**Kick-off: lifting help for machined housings**

Our customers' operators load housings into machining centres by hand, and too many hurt their backs. We'll build a column-mounted pneumatic balancing manipulator for them: the operator steers it, air carries the weight, and its gripper enters two bores in the work.

**Work**
- Up to 34 kg.
- Two parallel horizontal bores, 55.2 to 56.4 mm across, at least 120 mm deep and 520 to 850 mm apart.

**Use**
- Picks up and sets down anywhere from 1.0 to 2.6 m from the column's axis, measured to the upright axis on which the load turns. Bore centres lie 0.4 to 1.5 m above the floor.
- Stations stand all round the column. Neither arm nor load may ever need unwinding.
- At most 50 N at the hand to raise or lower at 0.3 m/s. It must follow the hand up to 0.4 m/s.
- One million lifts, in coolant mist.

**Safety (EN 14238)**
- If the air fails, the load stays gripped and nothing falls or swings.
- The grip opens only when something else carries the load.

**Site**
- Shop air at 0.6 MPa through a G1/2 connection is the only supply.
- Concrete floor. The foot must fit a square of 850 mm.
- Total mass under 550 kg, so that a small forklift can place it.

**Business**
- 200 a year, at a works cost of €14,000 or less.
- We have the usual means of a handling-equipment builder: machining, sheet and tube work, welding, coating and assembly. Foundries, forges, moulders, extruders, grinders and the catalogue trade all supply us.

# The design

## What the arm has to carry

I budget 50 kg for the tool, 33 kg for the forearm and 27 kg for the elbow head.

- **Elbow**, arm straight: (84 kg × 1.5 m + 33 × 0.7 + 34 × 0.4) × 9.81 = 1.6 kN m.
- **Column**, at full reach: about 4.2 kN m.
- **Lift**: with its links, the loaded arm weighs about 1,710 N at the end of the links.

Fifty newtons at the hand is only 3 % of that, so friction and balance errors settle the layout.

## Lifting without friction

| Choice | Taken | Loses, and why |
|---|---|---|
| Guide for the lift | Two parallel links, 1,350 mm long and 225 mm apart | Carriage on an upright rail: 4.2 kN m over 0.3 m puts 14 kN on each roller set; at 0.5 % rolling drag, two sets cost 140 N |
| Balance | Cylinder behind the mast, pulling a 240 mm lever down | Counterweight: the empty arm's 1.87 kN m on a 0.5 m tail needs 380 kg, which breaks the mass limit. Cylinder in front, under the lower link: its foot would hang at about 0.8 m, on the load's side |
| Slew bearing | Two taper roller bearings 32017 | Slewing ring: several times their price, against our cost aim |
| Air | Boosted to 0.8 MPa | Straight 0.6 MPa: needs a bore of over 150 mm, and the brakes release only from 0.65 MPa |

The links keep the elbow's axis upright. They swing from 27.5° below level to 32.5° above. The bores hang 791 mm below the upper pivot's height when the links are level, so I put that pivot at 1,775 mm. The bore centres then travel from 361 to 1,709 mm.

The lever lies in line with the link, and the cylinder stays within 2° of upright. Its moment therefore falls off with the angle as the load's does, and one pressure serves the whole lift. The worst error is 1.3 %, at the top: 23 N at the hand.

## Sizing the lift cylinder

The ratio is 1,350 / 240 = 5.6, so the rod pulls 9.6 kN with the load. A 132 mm bore less a 25 mm rod gives 13,190 mm², or 10.6 kN at 0.8 MPa. The spare 9 % lets the regulator hold the balancing pressure of 0.73 MPa while air flows.

An error of 0.02 MPa already costs about 50 N at the hand. Hence low-friction lip seals, ball bearings in every link joint, and an 11 mm air way with no throttle.

The stroke is 240 mm. Two polyurethane buffers on a stop rod end it, with the piston still 10 mm from the head.

## Reach, and the twist it brings

The elbow lies 325 mm beyond the links, and the forearm is 1,500 mm long. With 150° of swing each way, the load's axis covers 0.83 to 2.94 m at every height.

A forearm swung sideways twists the links by up to 1.6 kN m. Closed 5 mm box tubes take this at under 20 MPa, even if one link takes it all; flat bars would wind up. If both links share it, this twist alone puts 0.8 kN m / 114 mm = 7 kN on each bearing at the head. With the other loads I estimate 11 kN at most, against a static rating of 19.6 kN.

| Section | Load | Result |
|---|---|---|
| Forearm tube 80 × 100 × 4, at its hose hole | 1.2 kN m | 42 MPa |
| Elbow pin, 50 mm neck | 1.6 kN m | 130 MPa |
| Elbow bearings 6011, 154 mm apart | 1.6 kN m | 10.4 kN each |
| Spindle, 85 mm with a 31 mm bore | 4.2 kN m | 71 MPa |
| Column 160 × 8, at its hose holes | 4.2 kN m | 38 MPa |
| Floor anchors, three in a row, 650 mm from the far row | 4.2 kN m | 2.2 kN each |

## Turning for ever

The spindle's bore is the air pipe, with a rotary union on top. The tool's swivel has three air passages between four O-rings. The slew brake's jaw has a deep throat that lets the ring's buffer pass, 2.5 mm outside the pad.

## When the air goes

A blocking valve on the cylinder traps its air. Spring-set brakes grip slew, lift, elbow and swivel, and air releases them. With 3,600 N on two pads and friction of 0.35, the lift brake holds 2.5 kN at the rod, or 450 N at the tool. With dry pads that covers the 334 N payload but not the whole arm, which stands on the trapped air.

## Holding the work

Behind each mandrel sits an air cylinder. It pushes a slanted pin through the mandrel's jaw, which comes out underneath. The slope is 1 in 10, so 20 mm of stroke moves the jaw 2 mm; the largest bore needs 1.9 mm at the jaw's middle, but the rim of its tip bites at 1.5 mm. Pads held out by pressure would let go with the air, whereas this wedge should lock itself. It is set with 402 N and freed with 483 N.

The mandrels slide on one profile rail, from 456 to 956 mm apart. Two racks and a pinion keep them even about the swivel. Feelers permit gripping only when the work is home. Release takes both hands and a pressure signal that the load is supported. An arm on its lower stop would give that signal too, so a plunger valve in the stop rod's block cuts it 3 mm before the arm lands.

## Plate, tube and bar for 200 a year

Castings for mast and elbow head would save welding, but each needs a pattern, and a changed one for every variant. Laser-cut plate and sawn tube need none.

| Pieces | Material | Process and what it asks |
|---|---|---|
| Column, cheeks, saddle, head plates, couplers | S235 | Cut or saw, drill, weld (the couplers are pinned); 0.4 mm play round welded-in tubes |
| Platform, links, bosses, slew and elbow housings, forearm, lever | S355 | Saw, turn or cut, weld; bearing seats honed afterwards |
| Spindle, elbow pin | S355 | Turned |
| Pivot pins | Hardened shaft steel | Cut, ground, tapped at both ends |
| Slew and elbow brake discs | Stainless 304 ring on S235 hub | Welded, then ground flat to 9 mm |
| Stop block, swivel shaft, grip jaws, pushers | 42CrMo4 | Turned, milled |
| Cylinder ends, piston, swivel housing, carriers, mandrels | Aluminium 6061-T6 | Turned, milled or cut from plate |
| Cabinets, covers | DC01 | Laser, bend, weld |
| Handle | Stainless 304 | Bent and sawn tube, TIG welded |

Bearings, seals, valves, brake cylinders, rail, racks and slide cylinders are bought.

## Hoses

A 12 mm hose enters the column near its top and feeds the spindle. A 14 mm hose feeds the lift cylinder. One 18 mm conduit follows the lower link in two clips, hangs in a loop at the elbow and enters the forearm from below.

## Building and servicing it

1. Weld, ream, hone and coat the frames.
2. Bolt the stub to the column. Lower the mast on, then set the bearing preload with the ground spacer and the locknut.
3. Pin on the links, head, coupler and stop rod, then the lift cylinder.
4. Fit the covers and the valve cabinet, then the forearm.
5. Bolt the tool under the forearm, connect the hoses and set the balance.

For service, a bleed screw lets the arm down onto its buffer. With its index plunger pulled, a mandrel can be unscrewed from its cylinder's rod and changed for another size.

## Check against the brief

| Target | Verdict |
|---|---|
| 34 kg | To be tested: the cylinder has 10.6 kN for the 9.6 kN needed, but the whole arm still needs a load test |
| Bores 55.2–56.4 mm, 520–850 mm apart | Met: jaw travel 2.0 mm for 1.5, the rest for play; 456–956 mm; the mandrels reach 100 mm into the 120 mm depth |
| 1.0–2.6 m out | Met: 0.83–2.94 m at the worst heights |
| Bores at 0.4–1.5 m | Met: 0.36–1.71 m |
| No unwinding | Met: slew and swivel turn endlessly; the elbow has stops, but no path round the column needs more than its 150° each way |
| 50 N at 0.3 m/s | To be tested: 23 N from geometry and an estimated 15 N from air flow leave 12 N for friction and the regulator, whose error would use it all at 0.005 MPa; its data must be checked |
| 0.4 m/s | To be tested; the flow fuse shuts at 0.64 m/s |
| Safe without air | To be tested, including leakage of the trapped air: once 0.19 MPa is lost, the lift brake's 2.5 kN no longer holds the arm. How long that takes has to be worked out, or the brake made stronger |
| Opens only when supported | Missed if the tool or forearm comes down on an obstacle: this too takes weight off the cylinder and reads as supported, while the load still hangs. The mandrels must feel the load themselves, say on sprung blocks whose valves cut the signal while weight hangs on them; this has to be worked out. On the lower stop met by the sum, and to be tested: the plunger valve cuts the signal 3 mm before the arm lands. The lowest bores, at 0.40 m, leave 39 mm for it at the load, but only 39 × 220 / 1,350 = 6 mm at the rod, whose coupler sits 220 mm along the links. Two hands are needed too |
| EN 14238 | To be assessed |
| One million lifts | Missed by the sum, and to be tested once mended: the weld between slew housing and platform sees an estimated 85 MPa range, but even a class 80 tee joint is allowed only 80 × ∛2 / 1.35 = 75 MPa. More ribs under the platform must lower it, at some weight; how many and where has to be worked out, with the stress at their own weld ends. The column's flange weld needs its own sum: half a turn of the arm reverses 30 MPa there |
| Coolant mist | Not shown: the link bearings are sealed, but to hold the payload the lift brake needs friction of 334 × 5.6 / 7,200 = 0.26, which wet pads may not give. Measure it, and shield the brakes if it is less |
| G1/2, 0.6 MPa | Met: G1/2 ball valve, and a 2:1 booster for the 0.8 MPa; its flow at 0.4 m/s is still to be checked |
| Foot within 850 mm | Met: 730 mm |
| Under 550 kg | Met by estimate: 465 kg |
| €14,000 | Not costed, which must be done before release; plate frames, catalogue bearings and the absence of tooling serve it |

**Weak spots, none of which I accept**
- The cylinder's gauge hose lies behind the blocking valve. If it is cut, a 2 mm orifice limits the sinking to an estimated 0.2 m/s. An empty hose would also read as supported and let the grip open on a hanging load, as would the loss of either short tube that passes its pressure on between the cabinet's valves. Union nuts therefore hold all three at both ends, and the long one is braided, so that none can slip off. A cut one remains a hazard: the mandrels' own valves must block this false signal too, and a way to stop the sinking has to be worked out.
- With the air let off, the arm rests on coupler pins that overhang by 66 mm. If both share the load, each sees 5.2 kN × 66 mm / 1,534 mm³ = 224 MPa, and more on landing. One alone would see 448 MPa, so the landing load has to be worked out and the pins and their bearings made thicker to suit. The stop rod must then stand further out, as its eye clears the lower pin's spacer by only 37 − 21 − 15 = 1 mm.
- The wedge has little to spare: dry, it needs an estimated 400 N of the 483 N to free it. A drift through the mandrel's nose is the fallback. The force has to be measured, and the cylinder enlarged if the wedge sticks.

The model that follows doesn't yet have the mandrels that feel the load, the extra ribs, the thicker pins or a way to stop the sinking after a cut gauge hose. All four hold up its release, since each keeps a load or the arm from coming down on someone.

design.py (build123d, millimetres) builds the pieces and their assembly, and ends with product, the parts list, where each made piece names the folder of its shop programs. Its other words: bodies: what moves as one, the first standing still; joins: how the copies of a body hold; joints: a tree, each at 0 in the pose drawn; stops: copies that meet at the end of a range; loops: pins that close a linkage; couples: gears, screws, belts and cables; cables: drawn only; order: each copy with the way it comes from, and how far; show: about six seconds of the product at work; stands: false if it is held, hung or bolted down; mounted: what a wall, door or bench holds; along: threaded on before the wire is fixed; carries: the load of its use; yearly: how many are made in a year; spec: the ratings, loads, sizes and flows of such a product; drives: what moves each axis; tools: tool points with their payload; unit: two parts of one bought reducer or screw; tolerances: datums, sizes and fits that matter, by piece. Part 1 of 5:

FILE: design.py
"""Column-mounted pneumatic balancing manipulator, 34 kg, with a two-mandrel gripper."""
import math
from types import SimpleNamespace

from build123d import *


# ---------------------------------------------------------------- sizes
YEARLY, PAYLOAD = 200, 34
SLIP = 0.4                                          # play of a cut hole round a tube that is welded into it
TIGHT = 0.02                                        # interference of a bearing ring in or on its seat
PIN_PLAY = 0.04                                     # ground off a pin that is pushed through bearings and reamed holes
FACED = 0.5                                         # ground off either face of a brake's disc or blade
EDGE_BREAK = 0.3                                    # chamfer on the cut edges of large plates that a hand meets; small ones are tumbled
# Before coating, the corner seams of covers, cabinets, head and forearm are dressed round, and their free edges and the doors' rims are brushed by hand
RELIEF = 4.15                                       # width of the groove at a thread's end
PITCH = {4: 0.7, 5: 0.8, 6: 1, 8: 1.25, 10: 1.5, 12: 1.75, 16: 2}   # ISO metric coarse
CLINCH_HOLE = {4: 5.4, 6: 8.7}                                      # for self-clinching nuts
CLEAR = {4: 4.5, 5: 5.5, 6: 6.6, 8: 9, 10: 11, 12: 13.5}            # ISO 273 medium

# column
BASE_W, BASE_T, ANCHOR_AT, ANCHOR_D = 730, 20, 325, 22              # holes for M20 floor anchors
COLUMN_D, COLUMN_WALL, COLUMN_H, HOSE_HOLE_Z, HOSE_HOLE_D = 160, 8, 810, 715, 25
FLANGE_D, FLANGE_T, FLANGE_PCD, FLANGE_BOLTS = 270, 20, 230, 6
GUSSET_T, GUSSET_H, GUSSET_REACH, GUSSET_TOP, GUSSET_GAP = 10, 270, 190, 32, (95, 130)

# slew joint
STUB_D, STUB_WALL, STUB_FLANGE_T, STUB_PILOT = 140, 10, 15, 5
RING_T, SLEW_RING_Z, BUFFER_L, BUFFER_CORE_D = 9, 985, 25, 14
SLEW_RING = SimpleNamespace(d=312, hub=215, holes=147, pad=121, buffer=22, angles=range(15, 360, 30))      # the buffer passes 2.5 outside the pad
SPINDLE_D, SPINDLE_BORE, SPINDLE_LAND, SPINDLE_ROOT, SPINDLE_Z = 100, 31, 95, 1.2, (812, 1265)
SLEW_BEARING = SimpleNamespace(name="taper roller bearing 32017 X", d=85, mid=107, outer=130, b=29, edge=1.5)
SLEW_BEARING_Z, SLEW_SEAL_B = (1012, 1218), 12
HOUSING_D, HOUSING_BORE, HOUSING_Z, COLLAR_D, COLLAR_H = 145, 115, (998, 1260), 160, 62
NIPPLE_ANGLE, NIPPLES = 20, ((COLLAR_D, 1050), (HOUSING_D, 1110))    # grease nipples: on which diameter, how high
CAP_D, CAP_T, CAP_PCD, SPINDLE_THREAD_Z = 160, 3, 144, 1246
UNION_D, UNION_NECK, UNION_THREAD = 40, 26, (33.25, 20, 2.309)       # G1: diameter, depth, pitch
UNION_OUTLET, UNION_OUTLET_D, UNION_FORK_X = 55, 18, 27

# mast
PIVOT_X, PIVOT_Z, SPAN = -20, 1775, 225
CHEEK_W, CHEEK_T, CHEEK_Y, CHEEK_FOOT = 145, 12, 98, 1270
PLATFORM_T, PLATFORM_FRONT, WEB_T, WEB_H = 25, 130, 8, 100
PLATFORM_RIB, PLATFORM_RIB_ANGLES = (50, 75, 12), (-45, -135)       # reach, height, width at the tips; behind the cabinet
COVER_T, COVER_W, COVER_Y, RIM_W, COVER_SCREW_Z = 2, 152, 128, 29, 1284
SADDLE_T, SADDLE_Y, SADDLE_GAP, RIB_T = 40, 90, 51, 10
MOUNT_T, MOUNT_Z, MOUNT_PITCH = 15, (1080, 1150), 100
STOP_Z, STOP_ARM_T, STOP_BLOCK, STOP_BLOCK_L, STOP_ROD_L, TRUNNION_D = 1288, 20, 35, 65, 430, 25
LANDING_AT, LANDING_VALVE, STRIKER_T = 31, (26, 42, 14), 4         # from the rod; behind and before its shoulder, travel. It switches at 2, which is 3 before the buffer lands

# links
LINK, TILT, RISE, LEVER = 1350, 27.5, 32.5, 240                    # TILT below and RISE above the level
LINK_H, UPPER_W, LOWER_W, LINK_WALL = 90, 120, 110, 5
BOSS_D, BOSS_BORE, MAST_BOSS_L, HEAD_BOSS_L, TUBE_SETBACK = 90, 36, 190, 138, 21.5
PIVOT_BEARING = SimpleNamespace(name="double-row ball bearing 4305-2RS", d=25, mid=36, outer=62, b=24, edge=0.5)      # C0 19.6 kN, for 11 at most
LEVER_BEARING = SimpleNamespace(name="double-row ball bearing 4205-2RS", d=25, mid=34, outer=52, b=18, edge=0.5)      # C0 14.6 kN, for 5.9
COUPLER_BEARING = LEVER_BEARING                     # its pins overhang, and carry the arm on the stop rod when the air is off
WASHER_D, WASHER_T, PIN_SCREW = 32, 4, 10
LEVER_T, LEVER_Y, LEVER_END_R, LEVER_HUB_R, LEVER_BOSS_D, LEVER_LIP = 12, 70, 38, 65, 65, 3
LEVER_CREST, LEVER_THROAT, LEVER_EYE, LEVER_SCREW = (-62, 149), (-78, 38), (-77, 128), (-167, 87)
GUARD_T, GUARD_CHEEK_T, GUARD_R, GUARD_TOP = 1.5, 3, 54, 95
COUPLER_AT, COUPLER_W, COUPLER_BOSS_D, COUPLER_BOSS_BORE, COUPLER_BOSS_L = 220, 60, 60, 33, 128
COUPLER_T, FAR_T, FAR_Y, NEAR_Y, FORK_GAP, FORK_SPACER_D, STOP_EYE_X = 6, 8, 72, 104, 22, 30, 37
ROD_BUFFER_D, ROD_BUFFER_H, ROD_BUFFER_NOSE, BUFFER_INSERT_L = 40, 16, 4, 10
CLIP_AT, CLIP_L, CLIP_R, CLIP_T, CLIP_Z, CLIP_SCREW_Z = (340, 1020), 90, 15, 1.5, 62, 15

# lift cylinder, measured from its foot pin
FOOT_X, FOOT_Z, FOOT_PIN_D, LUG_T, LUG_Y = -235, 1035, 20, 15, 33
BORE, BARREL_D, ROD_D, ROD_THREAD, ROD_THREAD_L = 132, 140, 25, 20, 30
ROD_PLAY = 0.07                                     # ground off the rod, which is f7 once it is chromed
ROD_FLATS, PISTON_PINS = (22, 16, 4), (8, 10, 40)   # across, length, under the crosshead; holes for a pin spanner: diameter, depth, radius
END_W, END_T, END_Z, TIE_AT, TIE_D, TIE_L = 146, 15, (42, 472), 59, 12, 475
BARREL_Z, SPIGOT_L, GLAND_D, PISTON_H, PISTON_TOP = (62, 442), 15, 45, 46, 417      # 10 under the head with the arm on its buffer
CROSSHEAD, ROD_SOCKET, DOWELS = (40, 50), 20, ((12, 17), (-12, -17))
YOKE_Y, YOKE_T, YOKE_DROP, YOKE_R = 50, RING_T, 65, (42, 38)
BLADE_X, BLADE_W, BLADE_L, LIFT_BRAKE_Z = 110, 30, 470, 405

# elbow head, measured from its upper pin
HEAD_Y, HEAD_T, EAR_R, ELBOW_X, ELBOW_RING_Z = 72, 8, 42, 325, -45
HEAD_KNEE, HEAD_DECK, HEAD_NOSE, HEAD_FOOT = (63, -60), (166, -113), 390, -257
DECK_T, DECK_SLOPE, FLOOR_Z = 10, 27, -207
ELBOW_HOUSING_D, ELBOW_HOUSING_BORE, ELBOW_HOUSING_L, ELBOW_STEP_D = 110, 80, 174, 100
BUFFER_ANGLE = 10
ELBOW_RING = SimpleNamespace(d=250, hub=180, holes=114, pad=103, buffer=30, angles=[*range(0, 360, 30), BUFFER_ANGLE, -BUFFER_ANGLE])
ELBOW_BEARING = SimpleNamespace(name="ball bearing 6011-2RS", d=55, mid=68, outer=90, b=18, edge=0.5)
ELBOW_SWING, FOLD = 150, 150                                        # each way from straight, which leaves the buffers 6 degrees to give; as drawn
STOP_PLATE_T, STOP_PLATE_Z, STOP_POST, STOP_POST_D = 15, -RING_T - 2, (58, 40), 25      # about the brake's pad

# forearm, measured from the top of the elbow ring
FOREARM, FOREARM_W, FOREARM_H, FOREARM_WALL, FOREARM_Z = 1500, 80, 100, 4, 22
FOREARM_ROOT, FOREARM_END, FOREARM_MITRE, FOREARM_HOLE_X, FOREARM_HOLE_D = -55, 1405, 30, 330, 36
ELBOW_PIN_D, ELBOW_COLLAR_D, TIP_T, TIP_FROM = 50, 65, 15, 1380
PAD_X, PAD_T, BRAKE_TUBE, BRAKE_TUBE_HOLE = (400, 1340), 15, (50, 22), 10

# parking brakes: a floating caliper, of a spring-applied air cylinder, a plate and a jaw round the edge of the disc, slides on two sleeves on a tab
BRAKE = SimpleNamespace(side=77, high=70, bore=63, rod=20, newtons=3600, pad=25, stem=10, pitch=60, screw=(8, 70), sunk=(14, 9), guide=48, gap=14, disc=RING_T,
                        jaw=20, spine=40, bolt=(10, 25), bolts=(50, 72))
SMALL_BRAKE = SimpleNamespace(side=45, high=48, bore=32, rod=16, newtons=750, pad=16, stem=6, pitch=34, screw=(5, 50), sunk=(9, 7), guide=32, gap=24, disc=4,
                              jaw=15, spine=25, bolt=(6, 20), bolts=(31, 43))
TAB_T, CALIPER_T, GUIDE_D, PAD_H, PAD_STEM, PAD_LIFT, SLEW_THROAT = 8, 10, 12, 4, 5, 1, 37       # PAD_LIFT: the gap at either pad

# cabinets: width, height, depth without the door
MAST_BOX = SimpleNamespace(w=360, h=420, d=122, glands=(-92, 55), ports=((115, 145), (-155, 145)), side_ports=((-50, 55),), plate=(280, 300), plate_y=-35, crest=(-98, 54, 175), gland="Gland", blanks=(),
                           units={"Regulator": ((-95, 30), (-25, 30), (45, 30)), "Safety valve": ((112, 30),), "Volume booster": ((-65, -110),), "Valve block": ((65, -100),),
                                  "Bleed valve": ((-70, 152),), "Support valve": ((-22, 152),), "Balance valve": ((26, 152),)})
TOOL_BOX = SimpleNamespace(w=250, h=315, d=112, glands=(-60, 60), ports=((0, 125), (-60, 125)), side_ports=(), plate=(206, 236), plate_y=-18, crest=None, gland="Wide gland",
                           blanks=((-105, 40), (-85, 40), (5, 40), (25, 40)),
                           units={"Regulator": ((-75, -10), (-22, -10)), "Valve block": ((52, 0),), "Two-hand valve": ((-24, -115),), "Reset valve": ((24, -115),)})
LOGIC_VALVE, LOGIC_PORTS = (44, 36, 30), (-13, 0, 13)
BOX_T, BOX_LIP, BOX_GAP, DOOR_D, BACKPLATE_Z, UNIT_PITCH, PORT_D = 2, 20, 2, 16, 17, 30, 24
LOCK_IN, HINGE_IN, GLAND_Z, GLAND_PLATE = 45, 75, 57, (105, 64, 4)
ARM_GLAND, ARM_CONDUIT, TOOL_GLAND, TOOL_CONDUIT = 25, 18, 32, 21      # M25 and M32 x 1.5, and the conduits that they grip
MAST_BOX_AT, TOOL_BOX_AT = (5, -146, 1205), (-160, -60, -328)

# air unit under the column flange
AIR_T, AIR_X, AIR_Z, AIR_W, BOOSTER_W = 5, 161, 715, 160, 110
FILTER_Y, FILTER_W, FILTER_Z, G_HALF = (-90, -34), 56, 740, (21, 1.814)      # G1/2: diameter, pitch

# tool, measured from the top of the swivel
SWIVEL_FLANGE_D, SWIVEL_FLANGE_T, SWIVEL_D, SWIVEL_L, SWIVEL_PCD, SWIVEL_FLAT = 110, 20, 82, 122, 94, 39
SWIVEL_BEARING = SimpleNamespace(name="angular contact bearing 7206 B-2RS", d=30, mid=42, outer=62, b=16, edge=0.5)
SWIVEL_BEARING_Z, SWIVEL_PORT_Z, SWIVEL_SEAL_Z, PASSAGE_X = (-120, -32), (-51, -69), (-42, -60, -78, -96), 7
PILOT_Z, PILOT_Y, PILOT_FLAT = -87, 8, 22           # the third passage, which tells the tool that its load is supported
SHAFT_HEAD_D, SHAFT_HEAD_Z, SHAFT_PCD, OUTLET_Z, SHAFT_THREAD_Z = 88, (-146, -124), 70, -133, (-16, -4)     # the screws stand 7 off the neck, clear of its weld
SHAFT_FLAT = 42.5                                   # the faces that the outlets seal on
DISC_D, DISC_COLLAR_D, DISC_H, DISC_PAD = 155, 100, 20, 65
PORT_BLOCK, PORT_SCREWS, GASKET_T, SWIVEL_FLAT_Z = (25, 12, 72), (-37, -87), 0.5, (DISC_H - SWIVEL_L, -26)
NECK_D, NECK_Z, NECK_SCREW_Z, STEM_W, STEM_WALL, KNEE_Z, KNEE_L, KNEE_ANGLE = 50, -215, (-170, -197), 50, 4, -555, 90, 45
STEM_LINK_T, STEM_LINK_BOLTS, STEM_FORK, HANGER_T, STRAP_Z = 10, (83, 143), 20, 19.6, (-325, -460)
BEAM_L, BEAM_W, BEAM_WALL, BEAM_Y, RAIL_Z = 660, 50, 6, 250, -766
RAIL_L, RAIL_W, RAIL_H, RAIL_PITCH, RAIL_HOLES = 1120, 23, 22, 80, 14        # size 25 profile rail
CARRIAGE, CARRIAGE_PITCH, CARRIAGE_X, STROKE = (84, 48, 40), 35, 228, 250
CARRIER_W, CARRIER_T, CARRIER_Z, MANDREL_Z, MANDREL_D, MANDREL_L = 100, 10, (-935, -688), -868, 55, 92
MANDREL_BLOCK, BLOCK_SCOOP, NOSE_H, NOSE_PLUG, SPIGOT_D = (80, 100, 25), (60, 72), 8, (28, 8), 32      # BLOCK_SCOOP: diameter, height of its middle
BLOCK_SCREWS, BLOCK_BACK_SCREWS = ((-22, 36), (22, 36)), ((-28, -38), (28, -38))
# Each mandrel grips in a bore of 55.2 to 56.4: a cylinder pushes a slanted pin through a jaw, which comes out underneath. At 1 in 10 it locks itself,
# and so holds without air. It is set at 0.5 MPa (402 N) and freed at 0.8 (483 N), where 400 N free it dry. Jaw and pusher are measured from the mandrel's shoulder
GRIP = SimpleNamespace(side=45, high=44, bore=32, rod=16, out=7, pitch=34, stroke=20, slope=0.1, setting=0.5)
PUSHER_BUSH = (23, 40)
PUSHER_D, PUSHER_Z, PUSHER_STUD, SLANT_D, SLANT_L, SLANT_IN, SLANT_Y = 20, 4, 11, 10, 60, 20, -1
JAW_D, JAW_Z, JAW_Y, JAW_SEAL, RUNNING = 22, 36, (-27, 12), (17.8, -18, 3.15), 0.05       # JAW_SEAL: groove for an O-ring 17 x 2.5
FEELER_Y, FEELER_OUT = -35, 14                      # it switches 1.5 ahead of the bumper, and gives way down to the block
GRIP_COVER, GRIP_INLET_Z, GRIP_HOSE, GRIP_ELBOW, ELBOW_TURN = (76, 96, 2), -22, 12, (16, 15, 26), 20      # GRIP_ELBOW: thread, height, reach; it looks back, and so far outward
SLIDE_Z, SLIDE_Y, SLIDE_BODY, ROD_LOCK, BRIDGE_T, BRIDGE_TOP = -715, (209, 243), 376, (32, 56), 8, -692
DOG, DOG_X, CARRIER_EAR = (20, 40), 50, 70
# Two round racks and a pinion keep the mandrels even about the swivel; behind the front guard
RACK = SimpleNamespace(d=10, module=1, teeth=18, length=532, y=282, bush=(12, 8))
RACK_BOX, RACK_BOX_Y, RACK_BOX_SCREWS, PINION_PIN = 35, 277, ((-10, 285), (10, 285)), (8, 12)      # PINION_PIN: the shoulder's diameter and length
SLIDE_COVER, COVER_LIP, P_CLIP_X = (-38.5, 56), 14, 222
SLEEVE_W, ARM_W, ARM_Z, ARM_SCREW_Y = 40, 30, -860, (25, 75)
HANDLE_Y, HANDLE_W, HANDLE_Z, HANDLE_D, HANDLE_R, HANDLE_BAR = -250, 430, (-1020, -430), 22, 45, (40, 30)
CLAMP, CLAMP_HOLES = (70, 76, 6), (54, 56)
PANEL_Y, PANEL_T, PANEL_BAR, BUTTON_X, LAMP_X, LAMP_Z, GAUGES_Z = -170, 4, 24, 160, 75, (-965, -490), -375
BUTTONS = {-530: "Black", -586: "Red", -800: "Yellow", -856: "Black", -912: "Stop"}      # on each side: GRIP, RELEASE, OPEN or CLOSE, RUN, STOP

X, Y, Z = Vector(1, 0, 0), Vector(0, 1, 0), Vector(0, 0, 1)
SIDES = (-1, 1)
UP, DOWN = (Align.CENTER, Align.CENTER, Align.MIN), (Align.CENTER, Align.CENTER, Align.MAX)


def polar(r, angle):
    return r * math.cos(math.radians(angle)), r * math.sin(math.radians(angle))


def circle_of(d, count, first=0):
    return [polar(d / 2, first + k * 360 / count) for k in range(count)]


def corners(w, h, x=0, y=0):
    return [(x + i * w / 2, y + j * h / 2) for i in SIDES for j in SIDES]


def at(x=0, y=0, z=0, up=Z, along=None):
    """A place whose z axis points along up."""
    return Location(Plane((x, y, z), x_dir=along or (Y if abs(Vector(up).X) > 0.9 else X), z_dir=up))


LEVER_PIN = polar(LEVER, 180 - TILT)
CYLINDER_RUN = (PIVOT_X + LEVER_PIN[0] - FOOT_X, PIVOT_Z + LEVER_PIN[1] - FOOT_Z)
CYLINDER_L = math.hypot(*CYLINDER_RUN)
STOP_X = PIVOT_X + polar(COUPLER_AT, TILT)[0] + STOP_EYE_X
STOP_Y = -NEAR_Y - COUPLER_T - FORK_GAP / 2
FLANGE_HOLES = circle_of(FLANGE_PCD, FLANGE_BOLTS, 30)
RAIL_X = [(k - (RAIL_HOLES - 1) / 2) * RAIL_PITCH for k in range(RAIL_HOLES)]
CARRIER_Y = BEAM_Y + CARRIAGE[2]
BRIDGE_Y = sum(SLIDE_Y) / 2
PINION_R = RACK.module * RACK.teeth / 2
RACK_AT = PINION_R + RACK.d / 2 - RACK.module       # each rack's axis from the pinion's
KNEE = Vector(0, *polar(1, -KNEE_ANGLE))
STEM_BOLTS = [Vector(0, 0, KNEE_Z) + KNEE * (KNEE_L + run) for run in STEM_LINK_BOLTS]

# ---------------------------------------------------------------- features
FEATURES = []       # what the piece that was built last asks of saw, brake, lathe and drill


def outline(*points, mode=Mode.ADD):
    """A polygon in the open sketch."""
    area = sum(a[0] * b[1] - b[0] * a[1] for a, b in zip(points, points[1:] + points[:1]))
    Polygon(*(points if area > 0 else points[::-1]), align=None, mode=mode)


def discs(d, *points, mode=Mode.ADD):
    with Locations(*points):
        Circle(d / 2, mode=mode)


def holes(d, *points):
    discs(d, *points, mode=Mode.SUBTRACT)


def tapered_slot(a, ra, b, rb, mode=Mode.ADD):
    """Two circles and their common tangents, in the open sketch."""
    heading = math.degrees(math.atan2(b[1] - a[1], b[0] - a[0]))
    spread = math.degrees(math.acos((ra - rb) / math.dist(a, b)))
    on = lambda centre, r, side: tuple(c + v for c, v in zip(centre, polar(r, heading + side * spread)))
    outline(on(a, ra, 1), on(a, ra, -1), on(b, rb, -1), on(b, rb, 1), mode=mode)
    discs(2 * ra, a, mode=mode)
    discs(2 * rb, b, mode=mode)


def round_off(sketch, r, *points):
    """Fillets the corners of the open sketch that lie at these points."""
    fillet([v for v in sketch.vertices() if any(math.dist((v.X, v.Y), p) < 0.01 for p in points)], r)


def block(x, y, z, mode=Mode.ADD):
    """A box between two limits on each axis."""
    with Locations((sum(x) / 2, sum(y) / 2, sum(z) / 2)):
        Box(abs(x[1] - x[0]), abs(y[1] - y[0]), abs(z[1] - z[0]), mode=mode)


def boss(d, length, *places, mode=Mode.ADD):
    with Locations(*(places or [at()])):
        Cylinder(d / 2, length, align=UP, mode=mode)


def pocket(d, depth, *places):
    with Locations(*(places or [at()])):
        Cylinder(d / 2, depth, align=DOWN, mode=Mode.SUBTRACT)


def hexagon(flats, height, place=Location()):
    with BuildSketch(Plane(place)) as section:
        RegularPolygon(flats / 2, 6, major_radius=False)
    extrude(section.sketch, height)


def drill(d, depth, *places, blind=False, **words):
    """Drilled holes, down from each place; a blind one ends in the drill's point."""
    pocket(d, depth, *places)
    if blind:
        with Locations(*[place * at(0, 0, -depth, -Z) for place in places]):
            Cone(d / 2, 0, 0.3 * d, align=UP, mode=Mode.SUBTRACT)
    FEATURES.extend({"kind": "hole", "place": place, "d": d, "depth": depth, "blind": blind, **words} for place in places)


def tap(d, depth, *places, blind=False, pitch=None):
    """Tapped holes; a blind one is drilled three pitches deeper than its thread."""
    pitch = pitch or PITCH[d]
    pocket(d, depth, *places)
    drill(round(d - pitch + 0.01, 1), depth + 3 * pitch * blind, *places, blind=blind, tap=d, tap_depth=depth, pitch=pitch)


def countersink(d, depth, *places):
    """Holes for ISO 10642 screws."""
    drill(CLEAR[d], depth, *places, countersink=2.3 * d)
    with Locations(*places):
        Cone(d / 2, 1.15 * d, 0.65 * d, align=DOWN, mode=Mode.SUBTRACT)


def pin_hole(d, depth, *places):
    """Reamed holes with a lead-in."""
    drill(d, depth, *places, ream=True, countersink=d + 2)
    with Locations(*places):
        Cone(d / 2, d / 2 + 1, 1, align=DOWN, mode=Mode.SUBTRACT)


def on_top(z, points):
    return [at(x, y, z) for x, y in points]


def turn(outside, inside=(), start=0, edge=0.5, grooves=(), recesses=(), root=0):
    """A turned body about z. Steps, from the bottom up: (diameter, length), or (from, to, length) for a taper. Grooves outside and recesses inside: (diameter, from, width).
    root: the radius at the foot of each shoulder."""
    def contour(steps):
        points, z = [], start
        for *sizes, length in steps:
            points += [(sizes[0] / 2, z), (sizes[-1] / 2, z + length)]
            z += length
        return [p for k, p in enumerate(points) if k == 0 or p != points[k - 1]]

    outer = contour(outside)
    ring = outer + (contour(inside)[::-1] or [(0, outer[-1][1]), (0, start)])
    profile, roots = [], []
    for before, here, after in zip(ring[-1:] + ring, ring, ring[1:] + ring[:1]):
        a, b = Vector(before) - Vector(here), Vector(after) - Vector(here)
        if edge and here[0] and abs(a.dot(b)) < 1e-6 and b.cross(a).Z > 0 and min(a.length, b.length) > 0.1:
            size = min(edge, 0.3 * a.length, 0.3 * b.length)
            profile += [(here[0] + v.X * size, here[1] + v.Y * size) for v in (a.normalized(), b.normalized())]
        else:
            profile.append(here)
            roots += [here] * (abs(a.dot(b)) < 1e-6)
    with BuildSketch(Plane.XZ) as section:
        outline(*profile)
        if root:
            round_off(section, root, *roots)
        for d, z, width in grooves:
            outline((d / 2, z), (d, z), (d, z + width), (d / 2, z + width), mode=Mode.SUBTRACT)
        for d, z, width in recesses:
            outline((0, z), (d / 2, z), (d / 2, z + width), (0, z + width), mode=Mode.SUBTRACT)
    revolve(section.sketch, Axis.Z)
    FEATURES.append({"kind": "turned", "profile": profile, "grooves": grooves, "recesses": recesses, "root": root})


def bar(kind, length, start=0, mitres=(0, 0), **sizes):
    """A sawn length along z: round, tube, rect or box (w along x, h along y). Mitres lean the ends about x."""
    size = SimpleNamespace(**sizes)
    spare = size.h if any(mitres) else 0
    with BuildSketch(Plane.XY.offset(start - spare)) as section:
        if kind == "box":
            RectangleRounded(size.w, size.h, 2 * size.wall)
            RectangleRounded(size.w - 2 * size.wall, size.h - 2 * size.wall, size.wall, mode=Mode.SUBTRACT)
        elif kind == "rect":
            Rectangle(size.w, size.h)
        else:
            Circle(size.d / 2)
        if kind == "tube":
            holes(size.d - 2 * size.wall, (0, 0))
    extrude(section.sketch, length + 2 * spare)
    if spare:
        for z, mitre, keep in zip((start, start + length), mitres, (Keep.TOP, Keep.BOTTOM)):
            split(bisect_by=Plane((0, 0, z), z_dir=(0, *polar(1, 90 + mitre))), keep=keep)
    FEATURES.append({"kind": "sawn", "section": {"type": kind, **sizes}, "from": start, "to": start + length, "mitres": mitres})


def fold(t, width, flat, ahead=(), behind=(), place=Location()):
    """A bent strip, lying on z = 0 between the two x of flat. It goes on at either end by bends (degrees up, inner radius) and straight lengths."""
    with BuildSketch(Plane(place * Location(Plane.XZ))) as section:
        outline((flat[0], 0), (flat[1], 0), (flat[1], t), (flat[0], t))
        for side, x, moves in ((1, flat[1], ahead), (-1, flat[0], behind)):
            here, heading = Vector(x, 0), 0
            way = lambda angle: Vector(side * polar(1, angle)[0], polar(1, angle)[1])
            for move in moves:
                across = way(heading + 90)
                if isinstance(move, tuple):
                    angle, r = move
                    reach = r + t if angle > 0 else -r
                    arcs = [[here + across * reach - way(heading + 90 + angle * k / 2) * (reach - skin) for k in range(3)] for skin in (0, t)]
                    with BuildLine():
                        for arc in arcs:
                            ThreePointArc(*arc)
                        for k in (0, 2):
                            Line(arcs[0][k], arcs[1][k])
                    make_face()
                    here, heading = arcs[0][2], heading + angle
                else:
                    end = here + way(heading) * move
                    outline(*[(p.X, p.Y) for p in (here, end, end + across * t, here + across * t)])
                    here = end
    extrude(section.sketch, width / 2, both=True, dir=Plane(place).y_dir)
    FEATURES.append({"kind": "folded", "t": t, "width": width, "flat": flat, "ahead": ahead, "behind": behind, "place": place})


def ring_plate(d, bore, t):
    with BuildPart() as piece:
        with BuildSketch():
            Circle(d / 2)
            holes(bore, (0, 0))
        extrude(amount=t)
    return piece.part


def sleeve(d, bore, length, edge=0.3):
    with BuildPart() as piece:
        turn([(d, length)], [(bore, length)], edge=edge)
    return piece.part


# ---------------------------------------------------------------- column and slew stub
def make_base_plate():
    with BuildPart() as piece:
        with BuildSketch():
            RectangleRounded(BASE_W, BASE_W, 10)
            holes(ANCHOR_D, (0, 0))
        extrude(amount=BASE_T)
        drill(ANCHOR_D, BASE_T, *on_top(BASE_T, corners(2 * ANCHOR_AT, 2 * ANCHOR_AT) + circle_of(2 * ANCHOR_AT, 4)), countersink=ANCHOR_D + 2 * EDGE_BREAK)
    return piece.part


def make_column_tube():
    with BuildPart() as piece:
        bar("tube", COLUMN_H - FLANGE_T - BASE_T, BASE_T, d=COLUMN_D, wall=COLUMN_WALL)
        drill(HOSE_HOLE_D, 2 * COLUMN_WALL, *[at(s * COLUMN_D / 2, 0, HOSE_HOLE_Z, X * s) for s in SIDES])
    return piece.part


def make_gusset():
    with BuildPart() as piece:
        with BuildSketch() as face:
            outline((0, GUSSET_GAP[1]), (GUSSET_GAP[0], 0), (GUSSET_REACH, 0), (GUSSET_TOP, GUSSET_H), (0, GUSSET_H))
            round_off(face, 12, (GUSSET_TOP, GUSSET_H))
            holes(GUSSET_T, (20, GUSSET_H - 20))
        extrude(amount=GUSSET_T)
    return piece.part


def bolted_flange(t, bore):
    with BuildPart() as piece:
        with BuildSketch():
            Circle(FLANGE_D / 2)
            holes(bore, (0, 0))
        extrude(amount=t)
        drill(CLEAR[12], t, *on_top(t, FLANGE_HOLES))
    return piece.part


def make_column_flange():
    return bolted_flange(FLANGE_T, STUB_D + 2)


def make_stub_flange():
    return bolted_flange(STUB_FLANGE_T, STUB_D + SLIP)


def make_stub_tube():
    """It stands out under its flange, as the pilot."""
    with BuildPart() as piece:
        bar("tube", SLEW_RING_Z - RING_T - COLUMN_H + STUB_PILOT, d=STUB_D, wall=STUB_WALL)
    return piece.part


def make_spindle_ring():
    return ring_plate(STUB_D - 2 * STUB_WALL - SLIP, SPINDLE_D + SLIP, 8)


def make_slew_hub():
    return ring_plate(SLEW_RING.hub, SPINDLE_D + SLIP, RING_T)


def brake_ring(ring):
    """Welded round its hub; both are then ground flat together, before they go on the spindle or housing."""
    with BuildPart() as piece:
        with BuildSketch():
            Circle(ring.d / 2)
            holes(ring.hub + SLIP, (0, 0))
        extrude(amount=RING_T)
        drill(8.5, RING_T, *on_top(RING_T, [polar(ring.holes, a) for a in ring.angles]))
    return piece.part


def make_slew_ring():
    return brake_ring(SLEW_RING)


def bearing_seat(bearing, length):
    """Steps of a shaft: tight for the lower bearing, a lead-in, and a push fit above it."""
    return [(bearing.d + TIGHT, bearing.b), (bearing.d + TIGHT, bearing.d, 1), (bearing.d, length - bearing.b - 1)]


def make_spindle():
    """Its bore is the air pipe, with G1 at both ends; M85 x 2 for the locknut."""
    foot, top = SPINDLE_Z
    land, seat = SLEW_RING_Z + 10, SLEW_BEARING_Z[0]
    with BuildPart() as piece:
        turn([(SPINDLE_D, land - foot), (SPINDLE_LAND, seat - land), *bearing_seat(SLEW_BEARING, top - seat)],
             [(SPINDLE_BORE, top - foot)], start=foot, edge=1, grooves=[(SLEW_BEARING.d - 3, SPINDLE_THREAD_Z - RELIEF, RELIEF)], root=SPINDLE_ROOT)
        pocket(UNION_THREAD[0], UNION_THREAD[1], at(0, 0, top), at(0, 0, foot, -Z))
    return piece.part


# ---------------------------------------------------------------- mast
NIPPLE_PLACES = [at(*polar(d / 2, NIPPLE_ANGLE), z, Vector(*polar(1, NIPPLE_ANGLE)), Z) for d, z in NIPPLES]


def make_slew_housing():
    foot, top = HOUSING_Z
    low, high = SLEW_BEARING_Z[0] + SLEW_BEARING.b, SLEW_BEARING_Z[1]
    with BuildPart() as piece:
        turn([(COLLAR_D, COLLAR_H), (HOUSING_D, top - foot - COLLAR_H)],
             [(SLEW_BEARING.outer - 2 * TIGHT, low - foot), (HOUSING_BORE, high - low), (SLEW_BEARING.outer - 2 * TIGHT, top - high)], start=foot, edge=1)
        for (d, _), place in zip(NIPPLES, NIPPLE_PLACES):
            tap(6, 8, place, blind=True)
            drill(4, (d - HOUSING_BORE) / 2 + 1, place)
    return piece.part


def make_platform():
    """Thick and ribbed, so that neither it nor the housing's wall bends under the stop arm or a swung forearm."""
    rear = PIVOT_X - CHEEK_W / 2
    with BuildPart() as piece:
        with BuildSketch() as face:
            front = [(PLATFORM_FRONT, -CHEEK_Y), (PLATFORM_FRONT, -70), (92, -25), (92, 45), (PIVOT_X + CHEEK_W / 2 + 6, CHEEK_Y)]
            outline((rear, -CHEEK_Y), *front, (rear, CHEEK_Y))
            round_off(face, 20, *front[1:4])
            holes(SLEW_BEARING.outer + 2, (0, 0))
        extrude(amount=PLATFORM_T)
        tap(5, 8, *on_top(PLATFORM_T, circle_of(CAP_PCD, 3)), blind=True)
    return piece.part


def make_platform_rib():
    (reach, high, tip), wall, top = PLATFORM_RIB, HOUSING_D / 2, HOUSING_Z[1]
    with BuildPart() as piece:
        with BuildSketch():
            outline((wall, top - 8), (wall + 8, top), (wall + reach, top), (wall + reach, top - tip), (wall + tip, top - high), (wall, top - high))
        extrude(amount=RIB_T)
    return piece.part


def round_topped(width):
    """The shape of a cheek, about the upper pivot, in the open sketch."""
    Circle(width / 2)
    Rectangle(width, PIVOT_Z - CHEEK_FOOT, align=(Align.CENTER, Align.MAX))


def make_cheek():
    with BuildPart() as piece:
        with BuildSketch():
            round_topped(CHEEK_W)
        extrude(amount=CHEEK_T)
        pin_hole(PIVOT_BEARING.d, CHEEK_T, *on_top(CHEEK_T, [(0, 0), (0, -SPAN)]))
    return piece.part


def make_mast_web():
    with BuildPart() as piece:
        with BuildSketch():
            Rectangle(2 * CHEEK_Y, WEB_H, align=(Align.CENTER, Align.MIN))
            holes(40, (0, WEB_H / 2))
        extrude(amount=WEB_T)
    return piece.part


def standoff(d, length):
    with BuildPart() as piece:
        bar("round", length, d=d)
        tap(6, min(length, 16), at(0, 0, length), blind=length > 16)
    return piece.part


def make_cover_post():
    return standoff(16, COVER_Y - CHEEK_Y - CHEEK_T)


def make_cover_plate():
    with BuildPart() as piece:
        with BuildSketch():
            round_topped(COVER_W)
            holes(CLEAR[6], (0, COVER_SCREW_Z - PIVOT_Z))
        extrude(amount=COVER_T)
    return piece.part


def make_cover_rim():
    """It lies round the cheek's edge; the cover lifts off upward."""
    straight = PIVOT_Z - CHEEK_FOOT
    with BuildPart() as piece:
        fold(COVER_T, RIM_W, (-straight, 0), [(180, COVER_W / 2 - COVER_T), straight])
    return piece.part


def saddle_blank():
    tip, throat, waist = FOOT_X - SADDLE_T / 2 - 2, FOOT_X + 45, 62
    half = [(-50, waist), (-140, waist), (throat, SADDLE_Y), (tip, SADDLE_Y), (tip, SADDLE_GAP), (throat, SADDLE_GAP)]
    with BuildPart() as piece:
        with BuildSketch() as face:
            outline(*half, *[(x, -y) for x, y in half[::-1]])
            round_off(face, 40, *[(x, s * y) for x, y in half[1:3] for s in SIDES])
            round_off(face, 10, *[(throat, s * SADDLE_GAP) for s in SIDES])
            holes(COLLAR_D + SLIP, (0, 0))
        extrude(amount=SADDLE_T)
    return piece.part


def make_saddle():
    """The fork that takes the lift cylinder's foot; its tips are milled round about the pin."""
    blank = saddle_blank()
    with BuildPart() as piece:
        add(blank)
        with BuildSketch(Plane.XZ):
            outline((FOOT_X, 0), (FOOT_X, SADDLE_T), (FOOT_X - SADDLE_T, SADDLE_T), (FOOT_X - SADDLE_T, 0))
            holes(SADDLE_T, (FOOT_X, SADDLE_T / 2))
        extrude(amount=SADDLE_Y, both=True, mode=Mode.SUBTRACT)
        drill(FOOT_PIN_D, SADDLE_Y - SADDLE_GAP, *[at(FOOT_X, s * SADDLE_Y, SADDLE_T / 2, Y * s) for s in SIDES], ream=True)
    return piece.part


def make_saddle_rib():
    foot, step, top = FOOT_Z + SADDLE_T / 2, HOUSING_Z[0] + COLLAR_H + 2, HOUSING_Z[1] - 15
    wall, collar = -HOUSING_D / 2, -COLLAR_D / 2 - 2
    with BuildPart() as piece:
        with BuildSketch():
            outline((wall, top), (wall - 14, top), (-150, foot), (collar, foot), (collar, step), (wall, step))
        extrude(amount=RIB_T)
    return piece.part


def make_cabinet_mount():
    x, back, _ = MAST_BOX_AT
    with BuildPart() as piece:
        with BuildSketch():
            outline((-48, -50), (48, -50), (x + 66, back + 30), (x + 66, back), (x - 66, back), (x - 66, back + 30))
            holes(HOUSING_D + SLIP, (0, 0))
        extrude(amount=MOUNT_T)
        tap(8, 18, *[at(x + s * MOUNT_PITCH / 2, back, MOUNT_T / 2, -Y) for s in SIDES], blind=True)
    return piece.part


def make_stop_arm():
    deck, eye = HOUSING_Z[1] + PLATFORM_T, 24
    with BuildPart() as piece:
        with BuildSketch():
            outline((PIVOT_X, deck), (PLATFORM_FRONT, deck), (PLATFORM_FRONT, STOP_Z - eye), (STOP_X, STOP_Z - eye), (STOP_X, STOP_Z + eye), (60, deck + 60), (PIVOT_X, deck + 60))
            discs(2 * eye, (STOP_X, STOP_Z))
        extrude(amount=STOP_ARM_T)
        pin_hole(TRUNNION_D, STOP_ARM_T, at(STOP_X, STOP_Z, STOP_ARM_T))
    return piece.part


def make_slew_cap():
    flat = STOP_ARM_T - CHEEK_Y + 8
    with BuildPart() as piece:
        with BuildSketch():
            Circle(CAP_D / 2)
            outline((-CAP_D, flat), (CAP_D, flat), (0, -CAP_D), mode=Mode.SUBTRACT)
            holes(UNION_D + 4, (0, 0))
            holes(CLEAR[5], *circle_of(CAP_PCD, 3))
        extrude(amount=CAP_T)
    return piece.part


def make_union_fork():
    """Stands on the cap, and takes the union's body round by its outlet."""
    outlet = SPINDLE_Z[1] + UNION_NECK + UNION_OUTLET - HOUSING_Z[1] - PLATFORM_T - CAP_T
    with BuildPart() as piece:
        with BuildSketch():
            outline((-25, 0), (25, 0), (18, outlet + 10), (-18, outlet + 10))
            with Locations((0, outlet + 9)):
                SlotCenterToCenter(20, UNION_OUTLET_D + 1, rotation=90, mode=Mode.SUBTRACT)
        extrude(amount=CAP_T)
    return piece.part


# ---------------------------------------------------------------- brakes
def both_halves(*edge):
    """A polygon that is symmetric about x, in the open sketch."""
    outline(*edge, *[(x, -y) for x, y in edge[::-1]])


def guides(brake):
    return [(0, s * brake.guide) for s in SIDES]


def tab_holes(brake):
    """For the piston rod and the guides' screws, in a tab that is drawn about the pad."""
    pocket(brake.pad + 4, TAB_T, at(0, 0, TAB_T))
    tap(8, TAB_T, *on_top(TAB_T, guides(brake)))


def tab_end(brake, root):
    """The tab's outline from x = root outward, in the open sketch."""
    half, ear = brake.side / 2 + 3, brake.guide + 12
    both_halves((root, half), (-12, ear), (12, ear), (brake.spine - 3, half))


def caliper_plate(brake):
    """Its bore guides the piston rod against the pad's drag."""
    half, ear, end = brake.side / 2, brake.guide + 12, brake.bolts[1] + brake.bolt[0] + 2
    with BuildPart() as piece:
        with BuildSketch():
            both_halves((-half, half), (-10, ear), (10, ear), (half, half), (end, brake.jaw * 0.7))
        extrude(amount=CALIPER_T)
        drill(brake.rod + 0.1, CALIPER_T, at(0, 0, CALIPER_T), ream=True)
        drill(GUIDE_D + 0.5, CALIPER_T, *on_top(CALIPER_T, guides(brake)))
        tap(brake.screw[0], CALIPER_T, *on_top(CALIPER_T, corners(brake.pitch, brake.pitch)))
        drill(CLEAR[brake.bolt[0]], CALIPER_T, *on_top(CALIPER_T, [(x, 0) for x in brake.bolts]))
    return piece.part


def make_brake_plate():
    return caliper_plate(BRAKE)


def make_small_brake_plate():
    return caliper_plate(SMALL_BRAKE)


GUIDE_L = CALIPER_T + 2 * PAD_LIFT


def make_guide_sleeve():
    with BuildPart() as piece:
        bar("tube", GUIDE_L, d=GUIDE_D, wall=1.5)
    return piece.part


def make_buffer_core():
    """The bolt clamps it to the ring, so that it takes the knock and the bolt isn't bent"""
    with BuildPart() as piece:
        bar("tube", BUFFER_L, d=BUFFER_CORE_D, wall=2.5)
    return piece.part


def make_slew_brake_tab():
    with BuildPart() as piece:
        with BuildSketch():
            tab_end(BRAKE, -55)
            holes(COLLAR_D + SLIP, (-SLEW_RING.pad, 0))
        extrude(amount=TAB_T)
        tab_holes(BRAKE)
    return piece.part


def make_lift_brake_tab():
    root, top = END_W / 2 - BLADE_X, END_Z[1] + END_T - LIFT_BRAKE_Z
    with BuildPart() as piece:      # its heel is welded along the top of the cylinder's plate
        with BuildSketch():
            tab_end(BRAKE, root)
            outline((root, 0), (12, 0), (12, BRAKE.guide + 12), (-5, top + 20), (root - 30, top + 20), (root - 70, top + 6), (root - 70, top), (root, top))
        extrude(amount=TAB_T)
        tab_holes(BRAKE)
    return piece.part


def anvil_z(brake):
    return -brake.disc - PAD_LIFT - PAD_H


def brake_jaw(brake, throat=0):
    """About the pad, on the face of the disc; x points outward."""
    anvil, top, back, nose = anvil_z(brake), brake.gap + TAB_T, brake.bolts[1] + brake.bolt[0], -brake.pad / 2
    floor = anvil - throat
    bottom = floor - brake.jaw + 2
    post = [(-nose - 2, anvil), (-nose - 2, floor)] if throat else []
    with BuildPart() as piece:
        with BuildSketch() as face:
            outline((brake.spine, top), (back, top), (back, bottom), (nose, bottom), (nose, anvil), *post, (brake.spine, floor))
            round_off(face, 12, (back, bottom))
            round_off(face, 3, (brake.spine, floor), (nose, bottom))
        extrude(amount=brake.jaw)
        tap(brake.bolt[0], brake.bolt[1] - CALIPER_T + 3, *[at(x, top, brake.jaw / 2, Y) for x in brake.bolts], blind=True)
        drill(brake.stem + 0.1, PAD_STEM + 1, at(0, anvil, brake.jaw / 2, Y), blind=True)
    return piece.part


def make_slew_jaw():
    """Its throat passes the buffer, so that the slew is endless; a site that limits the slew fits the short jaw."""
    return brake_jaw(BRAKE, SLEW_THROAT)


def make_brake_jaw():
    return brake_jaw(BRAKE)


def make_swivel_jaw():
    return brake_jaw(SMALL_BRAKE)


# ---------------------------------------------------------------- links, lever and coupler
def link_tube(width, clips=()):
    """Along z from the mast's pivot; the pins lie along x."""
    with BuildPart() as piece:
        bar("box", LINK - 2 * TUBE_SETBACK, TUBE_SETBACK, w=width, h=LINK_H, wall=LINK_WALL)
        pocket(BOSS_D + SLIP, width, *[at(width / 2, 0, z, X) for z in (0, LINK)])
        pocket(COUPLER_BOSS_D + SLIP, width, at(width / 2, 0, COUPLER_AT, X))
        for z in clips:
            tap(5, LINK_WALL, at(-width / 2, CLIP_SCREW_Z, z, -X))
    return piece.part


def make_upper_tube():
    return link_tube(UPPER_W)


def make_lower_tube():
    return link_tube(LOWER_W, CLIP_AT)


def bearing_boss(d, bore, length, bearing):
    """Its bore keeps the spacer in line for the pin."""
    seat, relief = (bearing.outer - TIGHT, bearing.b), (bearing.outer - 8, 3)
    with BuildPart() as piece:
        turn([(d, length)], [seat, relief, (bore, length - 2 * bearing.b - 6), relief, seat], start=-length / 2, edge=1)
    return piece.part


def make_mast_boss():
    return bearing_boss(BOSS_D, BOSS_BORE, MAST_BOSS_L, PIVOT_BEARING)

def make_head_boss():
    return bearing_boss(BOSS_D, BOSS_BORE, HEAD_BOSS_L, PIVOT_BEARING)


def make_coupler_boss():
    return bearing_boss(COUPLER_BOSS_D, COUPLER_BOSS_BORE, COUPLER_BOSS_L, COUPLER_BEARING)


def make_lever_boss():
    """Welded into a lever plate; the two are then honed in line. Its lip stops the bearing and centres the spacer."""
    with BuildPart() as piece:
        turn([(LEVER_BOSS_D, LEVER_LIP + LEVER_BEARING.b)], [(WASHER_D + 1, LEVER_LIP - 1), (LEVER_BEARING.outer - 8, 1), (LEVER_BEARING.outer - TIGHT, LEVER_BEARING.b)], start=-LEVER_LIP)
    return piece.part


def make_lever_plate():
    """About the main pivot, as it stands with the arm lowered."""
    with BuildPart() as piece:
        with BuildSketch() as face:
            Circle(LEVER_HUB_R)
            discs(2 * LEVER_END_R, LEVER_PIN)
            crest = (LEVER_CREST[0], LEVER_PIN[1] + LEVER_END_R)
            outline((LEVER_PIN[0], LEVER_PIN[1] - LEVER_END_R), LEVER_THROAT, polar(LEVER_HUB_R, 195), (0, 0), polar(LEVER_HUB_R, 42), crest, (LEVER_PIN[0], crest[1]))
            round_off(face, 20, crest, LEVER_THROAT)
            holes(BOSS_D + SLIP, (0, 0))
            holes(LEVER_BOSS_D + SLIP, LEVER_PIN)
        extrude(amount=LEVER_T)
        drill(10, LEVER_T, at(*LEVER_EYE, LEVER_T))
        drill(CLEAR[6], LEVER_T, at(*LEVER_SCREW, LEVER_T))
    return piece.part


GUARD_FRONT, GUARD_REAR = [(-45, 12), 72, (-40, 12), 28], [(-55, GUARD_R), 8]


def make_guard_strip():
    with BuildPart() as piece:
        fold(GUARD_T, 2 * LEVER_Y, (0, GUARD_TOP), GUARD_FRONT, GUARD_REAR)
    return piece.part


def make_guard_cheek():
    """About the lever's pin, over whose boss its slot slides."""
    screw = (LEVER_SCREW[0] - LEVER_PIN[0], LEVER_SCREW[1] - LEVER_PIN[1])
    (angle, r), slope = GUARD_FRONT[:2]
    crest = (GUARD_TOP + r * math.tan(math.radians(-angle / 2)), GUARD_R)
    nose = (crest[0] + polar(slope, angle)[0], crest[1] + polar(slope, angle)[1])
    with BuildPart() as piece:
        with BuildSketch() as face:
            Circle(GUARD_R)
            outline((0, 0), (-GUARD_R - 1, 0), (-GUARD_R - 1, -GUARD_R - 1), (GUARD_R + 1, -GUARD_R - 1), (GUARD_R + 1, 0), mode=Mode.SUBTRACT)
            outline((0, GUARD_R), (0, screw[1] - 12), (screw[0] + 15, screw[1] - 12), (nose[0] - 15, nose[1] - 10), nose, crest)
            round_off(face, r, crest)
            with Locations((0, -GUARD_R / 2)):
                SlotCenterToCenter(GUARD_R, LEVER_BOSS_D + 7, rotation=90, mode=Mode.SUBTRACT)
        extrude(amount=GUARD_CHEEK_T)
        drill(CLINCH_HOLE[6], GUARD_CHEEK_T, at(*screw, GUARD_CHEEK_T))
    return piece.part


def pin(d, grip):
    """Ground shafting, tapped at both ends, and shorter than what it passes, so that its washers clamp."""
    length = grip - 1
    with BuildPart() as piece:
        turn([(d - PIN_PLAY, length)], start=-length / 2, edge=1)
        tap(PIN_SCREW, 20, *[at(0, 0, s * length / 2, Z * s) for s in SIDES], blind=True)
    return piece.part


COUPLER_PIN_Y = (-NEAR_Y - 2 * COUPLER_T - FORK_GAP, FAR_Y + FAR_T)


def make_mast_pin():
    return pin(PIVOT_BEARING.d, 2 * (CHEEK_Y + CHEEK_T))


def make_head_pin():
    return pin(PIVOT_BEARING.d, 2 * (HEAD_Y + HEAD_T))


def make_lever_pin():
    return pin(LEVER_BEARING.d, 2 * (LEVER_Y + LEVER_T))


def make_coupler_pin():
    return pin(COUPLER_BEARING.d, COUPLER_PIN_Y[1] - COUPLER_PIN_Y[0])


def make_foot_pin():
    return pin(FOOT_PIN_D, 2 * SADDLE_Y)


def make_pin_washer():
    return ring_plate(WASHER_D, 10.5, WASHER_T)


def make_pivot_spacer():
    return ring_plate(WASHER_D + 3, PIVOT_BEARING.d + 0.4, CHEEK_Y - MAST_BOSS_L / 2)      # shimmed to the welded fork as it comes


def inner_spacer(bearing, boss_length, d, bore):
    """Between the inner rings, and faced up to 0.05 longer than the shoulders lie apart, so that screws or a nut clamp it and not the balls"""
    length = boss_length - 2 * bearing.b
    with BuildPart() as piece:
        turn([(d, length)], [(bore, length)], start=-length / 2, edge=0.8)
    return piece.part


SPACER_TUBE = {"Pivot": (BOSS_BORE - 1, 26), "Coupler": (COUPLER_BOSS_BORE - 1, 26), "Slew": (94, 86), "Elbow": (65, 56), "Lever": (WASHER_D, 26)}      # outside, bore


def make_mast_spacer():
    return inner_spacer(PIVOT_BEARING, MAST_BOSS_L, *SPACER_TUBE["Pivot"])


def make_head_spacer():
    return inner_spacer(PIVOT_BEARING, HEAD_BOSS_L, *SPACER_TUBE["Pivot"])


def make_coupler_spacer():
    return inner_spacer(COUPLER_BEARING, COUPLER_BOSS_L, *SPACER_TUBE["Coupler"])


def make_slew_spacer():
    """Its ends are ground to the measured stack, for 0.02 to 0.05 of preload in the two taper roller bearings."""
    return inner_spacer(SLEW_BEARING, SLEW_BEARING_Z[1] - SLEW_BEARING_Z[0] + SLEW_BEARING.b, *SPACER_TUBE["Slew"])


def make_elbow_spacer():
    return inner_spacer(ELBOW_BEARING, ELBOW_HOUSING_L - 2, *SPACER_TUBE["Elbow"])


LEVER_BEARING_Y = LEVER_Y + LEVER_T - LEVER_BEARING.b


def make_lever_spacer():
    """Faced to the lever as it is welded."""
    return sleeve(WASHER_D, LEVER_BEARING.d + 0.2, LEVER_BEARING_Y - YOKE_Y - YOKE_T)


def make_yoke_spacer():
    """Between the yoke's plates, so that the pin's screws clamp a solid stack"""
    return sleeve(*SPACER_TUBE["Lever"], 2 * YOKE_Y, 0.8)


def coupler_spacer(length, d=WASHER_D):
    return sleeve(d, COUPLER_BEARING.d + 0.2, length)


def make_far_spacer():
    return coupler_spacer(FAR_Y - COUPLER_BOSS_L / 2)


def make_near_spacer():
    return coupler_spacer(NEAR_Y - COUPLER_BOSS_L / 2)


def make_fork_spacer():
    """Slimmer than the others, to clear the rod end."""
    return coupler_spacer(FORK_GAP, FORK_SPACER_D)


def make_eye_sleeve():
    return sleeve(15.9, 10.5, FORK_GAP)


def coupler_plate(t, fork):
    with BuildPart() as piece:
        with BuildSketch():
            with Locations((0, -SPAN / 2)):
                SlotCenterToCenter(SPAN, COUPLER_W, rotation=90)
            if fork:
                tapered_slot((0, -SPAN), COUPLER_W / 2, (STOP_EYE_X, -SPAN), 20)
                tapered_slot((0, 70 - SPAN), COUPLER_W / 2, (STOP_EYE_X, -SPAN), 20)
                holes(10.5, (STOP_EYE_X, -SPAN))
        extrude(amount=t)
        pin_hole(COUPLER_BEARING.d, t, *on_top(t, [(0, 0), (0, -SPAN)]))
    return piece.part


def make_far_coupler():
    return coupler_plate(FAR_T, False)


def make_near_coupler():
    return coupler_plate(COUPLER_T, True)


TRUNNION_PLAY = 1.2     # end play, for an arm of rolled plate that may be 0.8 over or under; the rod hangs on a ball and follows the block
STOP_BLOCK_HOLE, TRUNNION_L, TRUNNION_ROOT = -STOP_Y - CHEEK_Y - TRUNNION_PLAY / 2, STOP_ARM_T + TRUNNION_PLAY, 1


def make_stop_block():
    """It swivels on its trunnion, and carries the whole arm when the air is let off."""
    with BuildPart() as piece:
        bar("rect", STOP_BLOCK_L + TRUNNION_L, -TRUNNION_L, w=STOP_BLOCK, h=STOP_BLOCK)
        pocket(2 * STOP_BLOCK, TRUNNION_L)
        boss(TRUNNION_D - 0.1, TRUNNION_L, at(up=-Z))
        fillet(piece.edges().filter_by(GeomType.CIRCLE).sort_by(Axis.Z)[-1], TRUNNION_ROOT)
        drill(17, STOP_BLOCK, at(0, STOP_BLOCK / 2, STOP_BLOCK_HOLE, Y))
        tap(12, STOP_BLOCK, at(0, STOP_BLOCK / 2, STOP_BLOCK_HOLE + LANDING_AT, Y), pitch=1)
        tap(PIN_SCREW, 19, at(0, 0, -TRUNNION_L, -Z), blind=True)
    return piece.part


def make_striker():
    """Behind the stop rod's upper buffer; it presses the landing valve before the buffer meets the block. It is round, since an arm could turn aside and miss the valve."""
    return ring_plate(2 * (LANDING_AT + 3), 17, STRIKER_T)


def make_hose_clip():
    """Its x runs up the side of the link."""
    tip, shoulder = CLIP_SCREW_Z - 16, LINK_H / 2
    with BuildPart() as piece:
        fold(CLIP_T, CLIP_L, (tip, CLIP_Z), [(260, CLIP_R)])
        with BuildSketch():
            for s in SIDES:
                outline((tip, s * 3), (shoulder, s * CLIP_L / 2), (tip, s * CLIP_L / 2))
            discs(CLEAR[5], (CLIP_SCREW_Z, 0))
        extrude(amount=CLIP_T, mode=Mode.SUBTRACT)
    return piece.part


# ---------------------------------------------------------------- lift cylinder
END_SEAL = (BORE - 4.8, 4.15)       # groove for an O-ring 127 x 3: diameter, width
PISTON_SEAL, PISTON_BAND = (BORE - 12, 27, 8), (BORE - 3.2, 6, 10)     # grooves: diameter, from the bottom, width


def make_cylinder_plate():
    with BuildPart() as piece:
        with BuildSketch():
            RectangleRounded(END_W, END_W, 10)
            holes(GLAND_D + SLIP, (0, 0))
        extrude(amount=END_T)
        drill(TIE_D + 0.5, END_T, *on_top(END_T, corners(2 * TIE_AT, 2 * TIE_AT)))
    return piece.part


def make_foot_lug():
    with BuildPart() as piece:
        with BuildSketch():
            Circle(25)
            outline(polar(25, 205), polar(25, -25), (42, END_Z[0]), (-42, END_Z[0]))
        extrude(amount=LUG_T)
        drill(FOOT_PIN_D + 3, LUG_T, at(0, 0, LUG_T), ream=True)
    return piece.part


def make_barrel():
    """Honed inside."""
    length = BARREL_Z[1] - BARREL_Z[0]
    with BuildPart() as piece:
        turn([(BARREL_D, length)], [(BORE + 2, BORE, 3), (BORE, length - 6), (BORE, BORE + 2, 3)])
    return piece.part


def make_cylinder_foot():
    """Vents the room under the piston."""
    flange, pilot = BARREL_Z[0] - END_Z[0] - END_T, 10
    with BuildPart() as piece:
        turn([(GLAND_D, pilot), (BARREL_D, flange), (BORE - 0.1, SPIGOT_L)], start=-pilot, edge=1, grooves=[(END_SEAL[0], flange + 6, END_SEAL[1])])
        tap(10, pilot + flange + SPIGOT_L, at(0, 0, -pilot, -Z), pitch=1)
    return piece.part


HEAD_H = END_Z[1] - BARREL_Z[1]
PORT_THREAD, ROD_BUSH, WIPER = (16, 1.5), (28, 30), (35, 8)
ROD_SEAL = (ROD_D + 8, 6 - SPIGOT_L, 6)           # groove for the lip seal: diameter, from, width
AIR_WAY = 11                                      # clear bore from hose to piston
SPOT_FACE = (27, 1.5)                             # the blocking valve seals on it: diameter, depth


def make_cylinder_head():
    """Guides and seals the rod; the air comes in at its side."""
    whole, passage = SPIGOT_L + HEAD_H + END_T, 38
    with BuildPart() as piece:
        turn([(BORE - 0.1, SPIGOT_L), (BARREL_D, HEAD_H), (GLAND_D, END_T)],
             [(ROD_D + 0.6, whole - ROD_BUSH[1] - WIPER[1]), ROD_BUSH, WIPER], start=-SPIGOT_L, edge=1,
             grooves=[(END_SEAL[0], -6 - END_SEAL[1], END_SEAL[1])], recesses=[ROD_SEAL])
        drill(AIR_WAY + 1, SPIGOT_L + HEAD_H / 2 + 7, at(0, -passage, -SPIGOT_L, -Z), blind=True)
        pocket(*SPOT_FACE, at(0, -BARREL_D / 2, HEAD_H / 2, -Y))
        port = at(0, SPOT_FACE[1] - BARREL_D / 2, HEAD_H / 2, -Y)
        tap(PORT_THREAD[0], 15, port, blind=True, pitch=PORT_THREAD[1])
        drill(AIR_WAY, BARREL_D / 2 - SPOT_FACE[1] - passage, port)
    return piece.part


def make_piston():
    """Its thread is blind, so that no air passes the seal. The stop rod's buffers end the travel before it meets either end."""
    land = 3
    with BuildPart() as piece:
        turn([(BORE - 0.6, PISTON_H - land), (40, land)], edge=1, grooves=[PISTON_SEAL, PISTON_BAND])
        tap(ROD_THREAD, ROD_THREAD_L + 2.5, at(0, 0, PISTON_H), blind=True, pitch=1.5)
        drill(*PISTON_PINS[:2], *[at(s * PISTON_PINS[2], 0, 0, -Z) for s in SIDES], blind=True)
    return piece.part


CROSSHEAD_Z = CYLINDER_L - YOKE_DROP
ROD_SHOULDER = CROSSHEAD_Z - CROSSHEAD[1] / 2 + ROD_SOCKET
ROD_L = round(ROD_SHOULDER - PISTON_TOP)
ROD_FLATS_Z = [ROD_L - ROD_SOCKET - ROD_FLATS[2] - run for run in (ROD_FLATS[1], 0)]
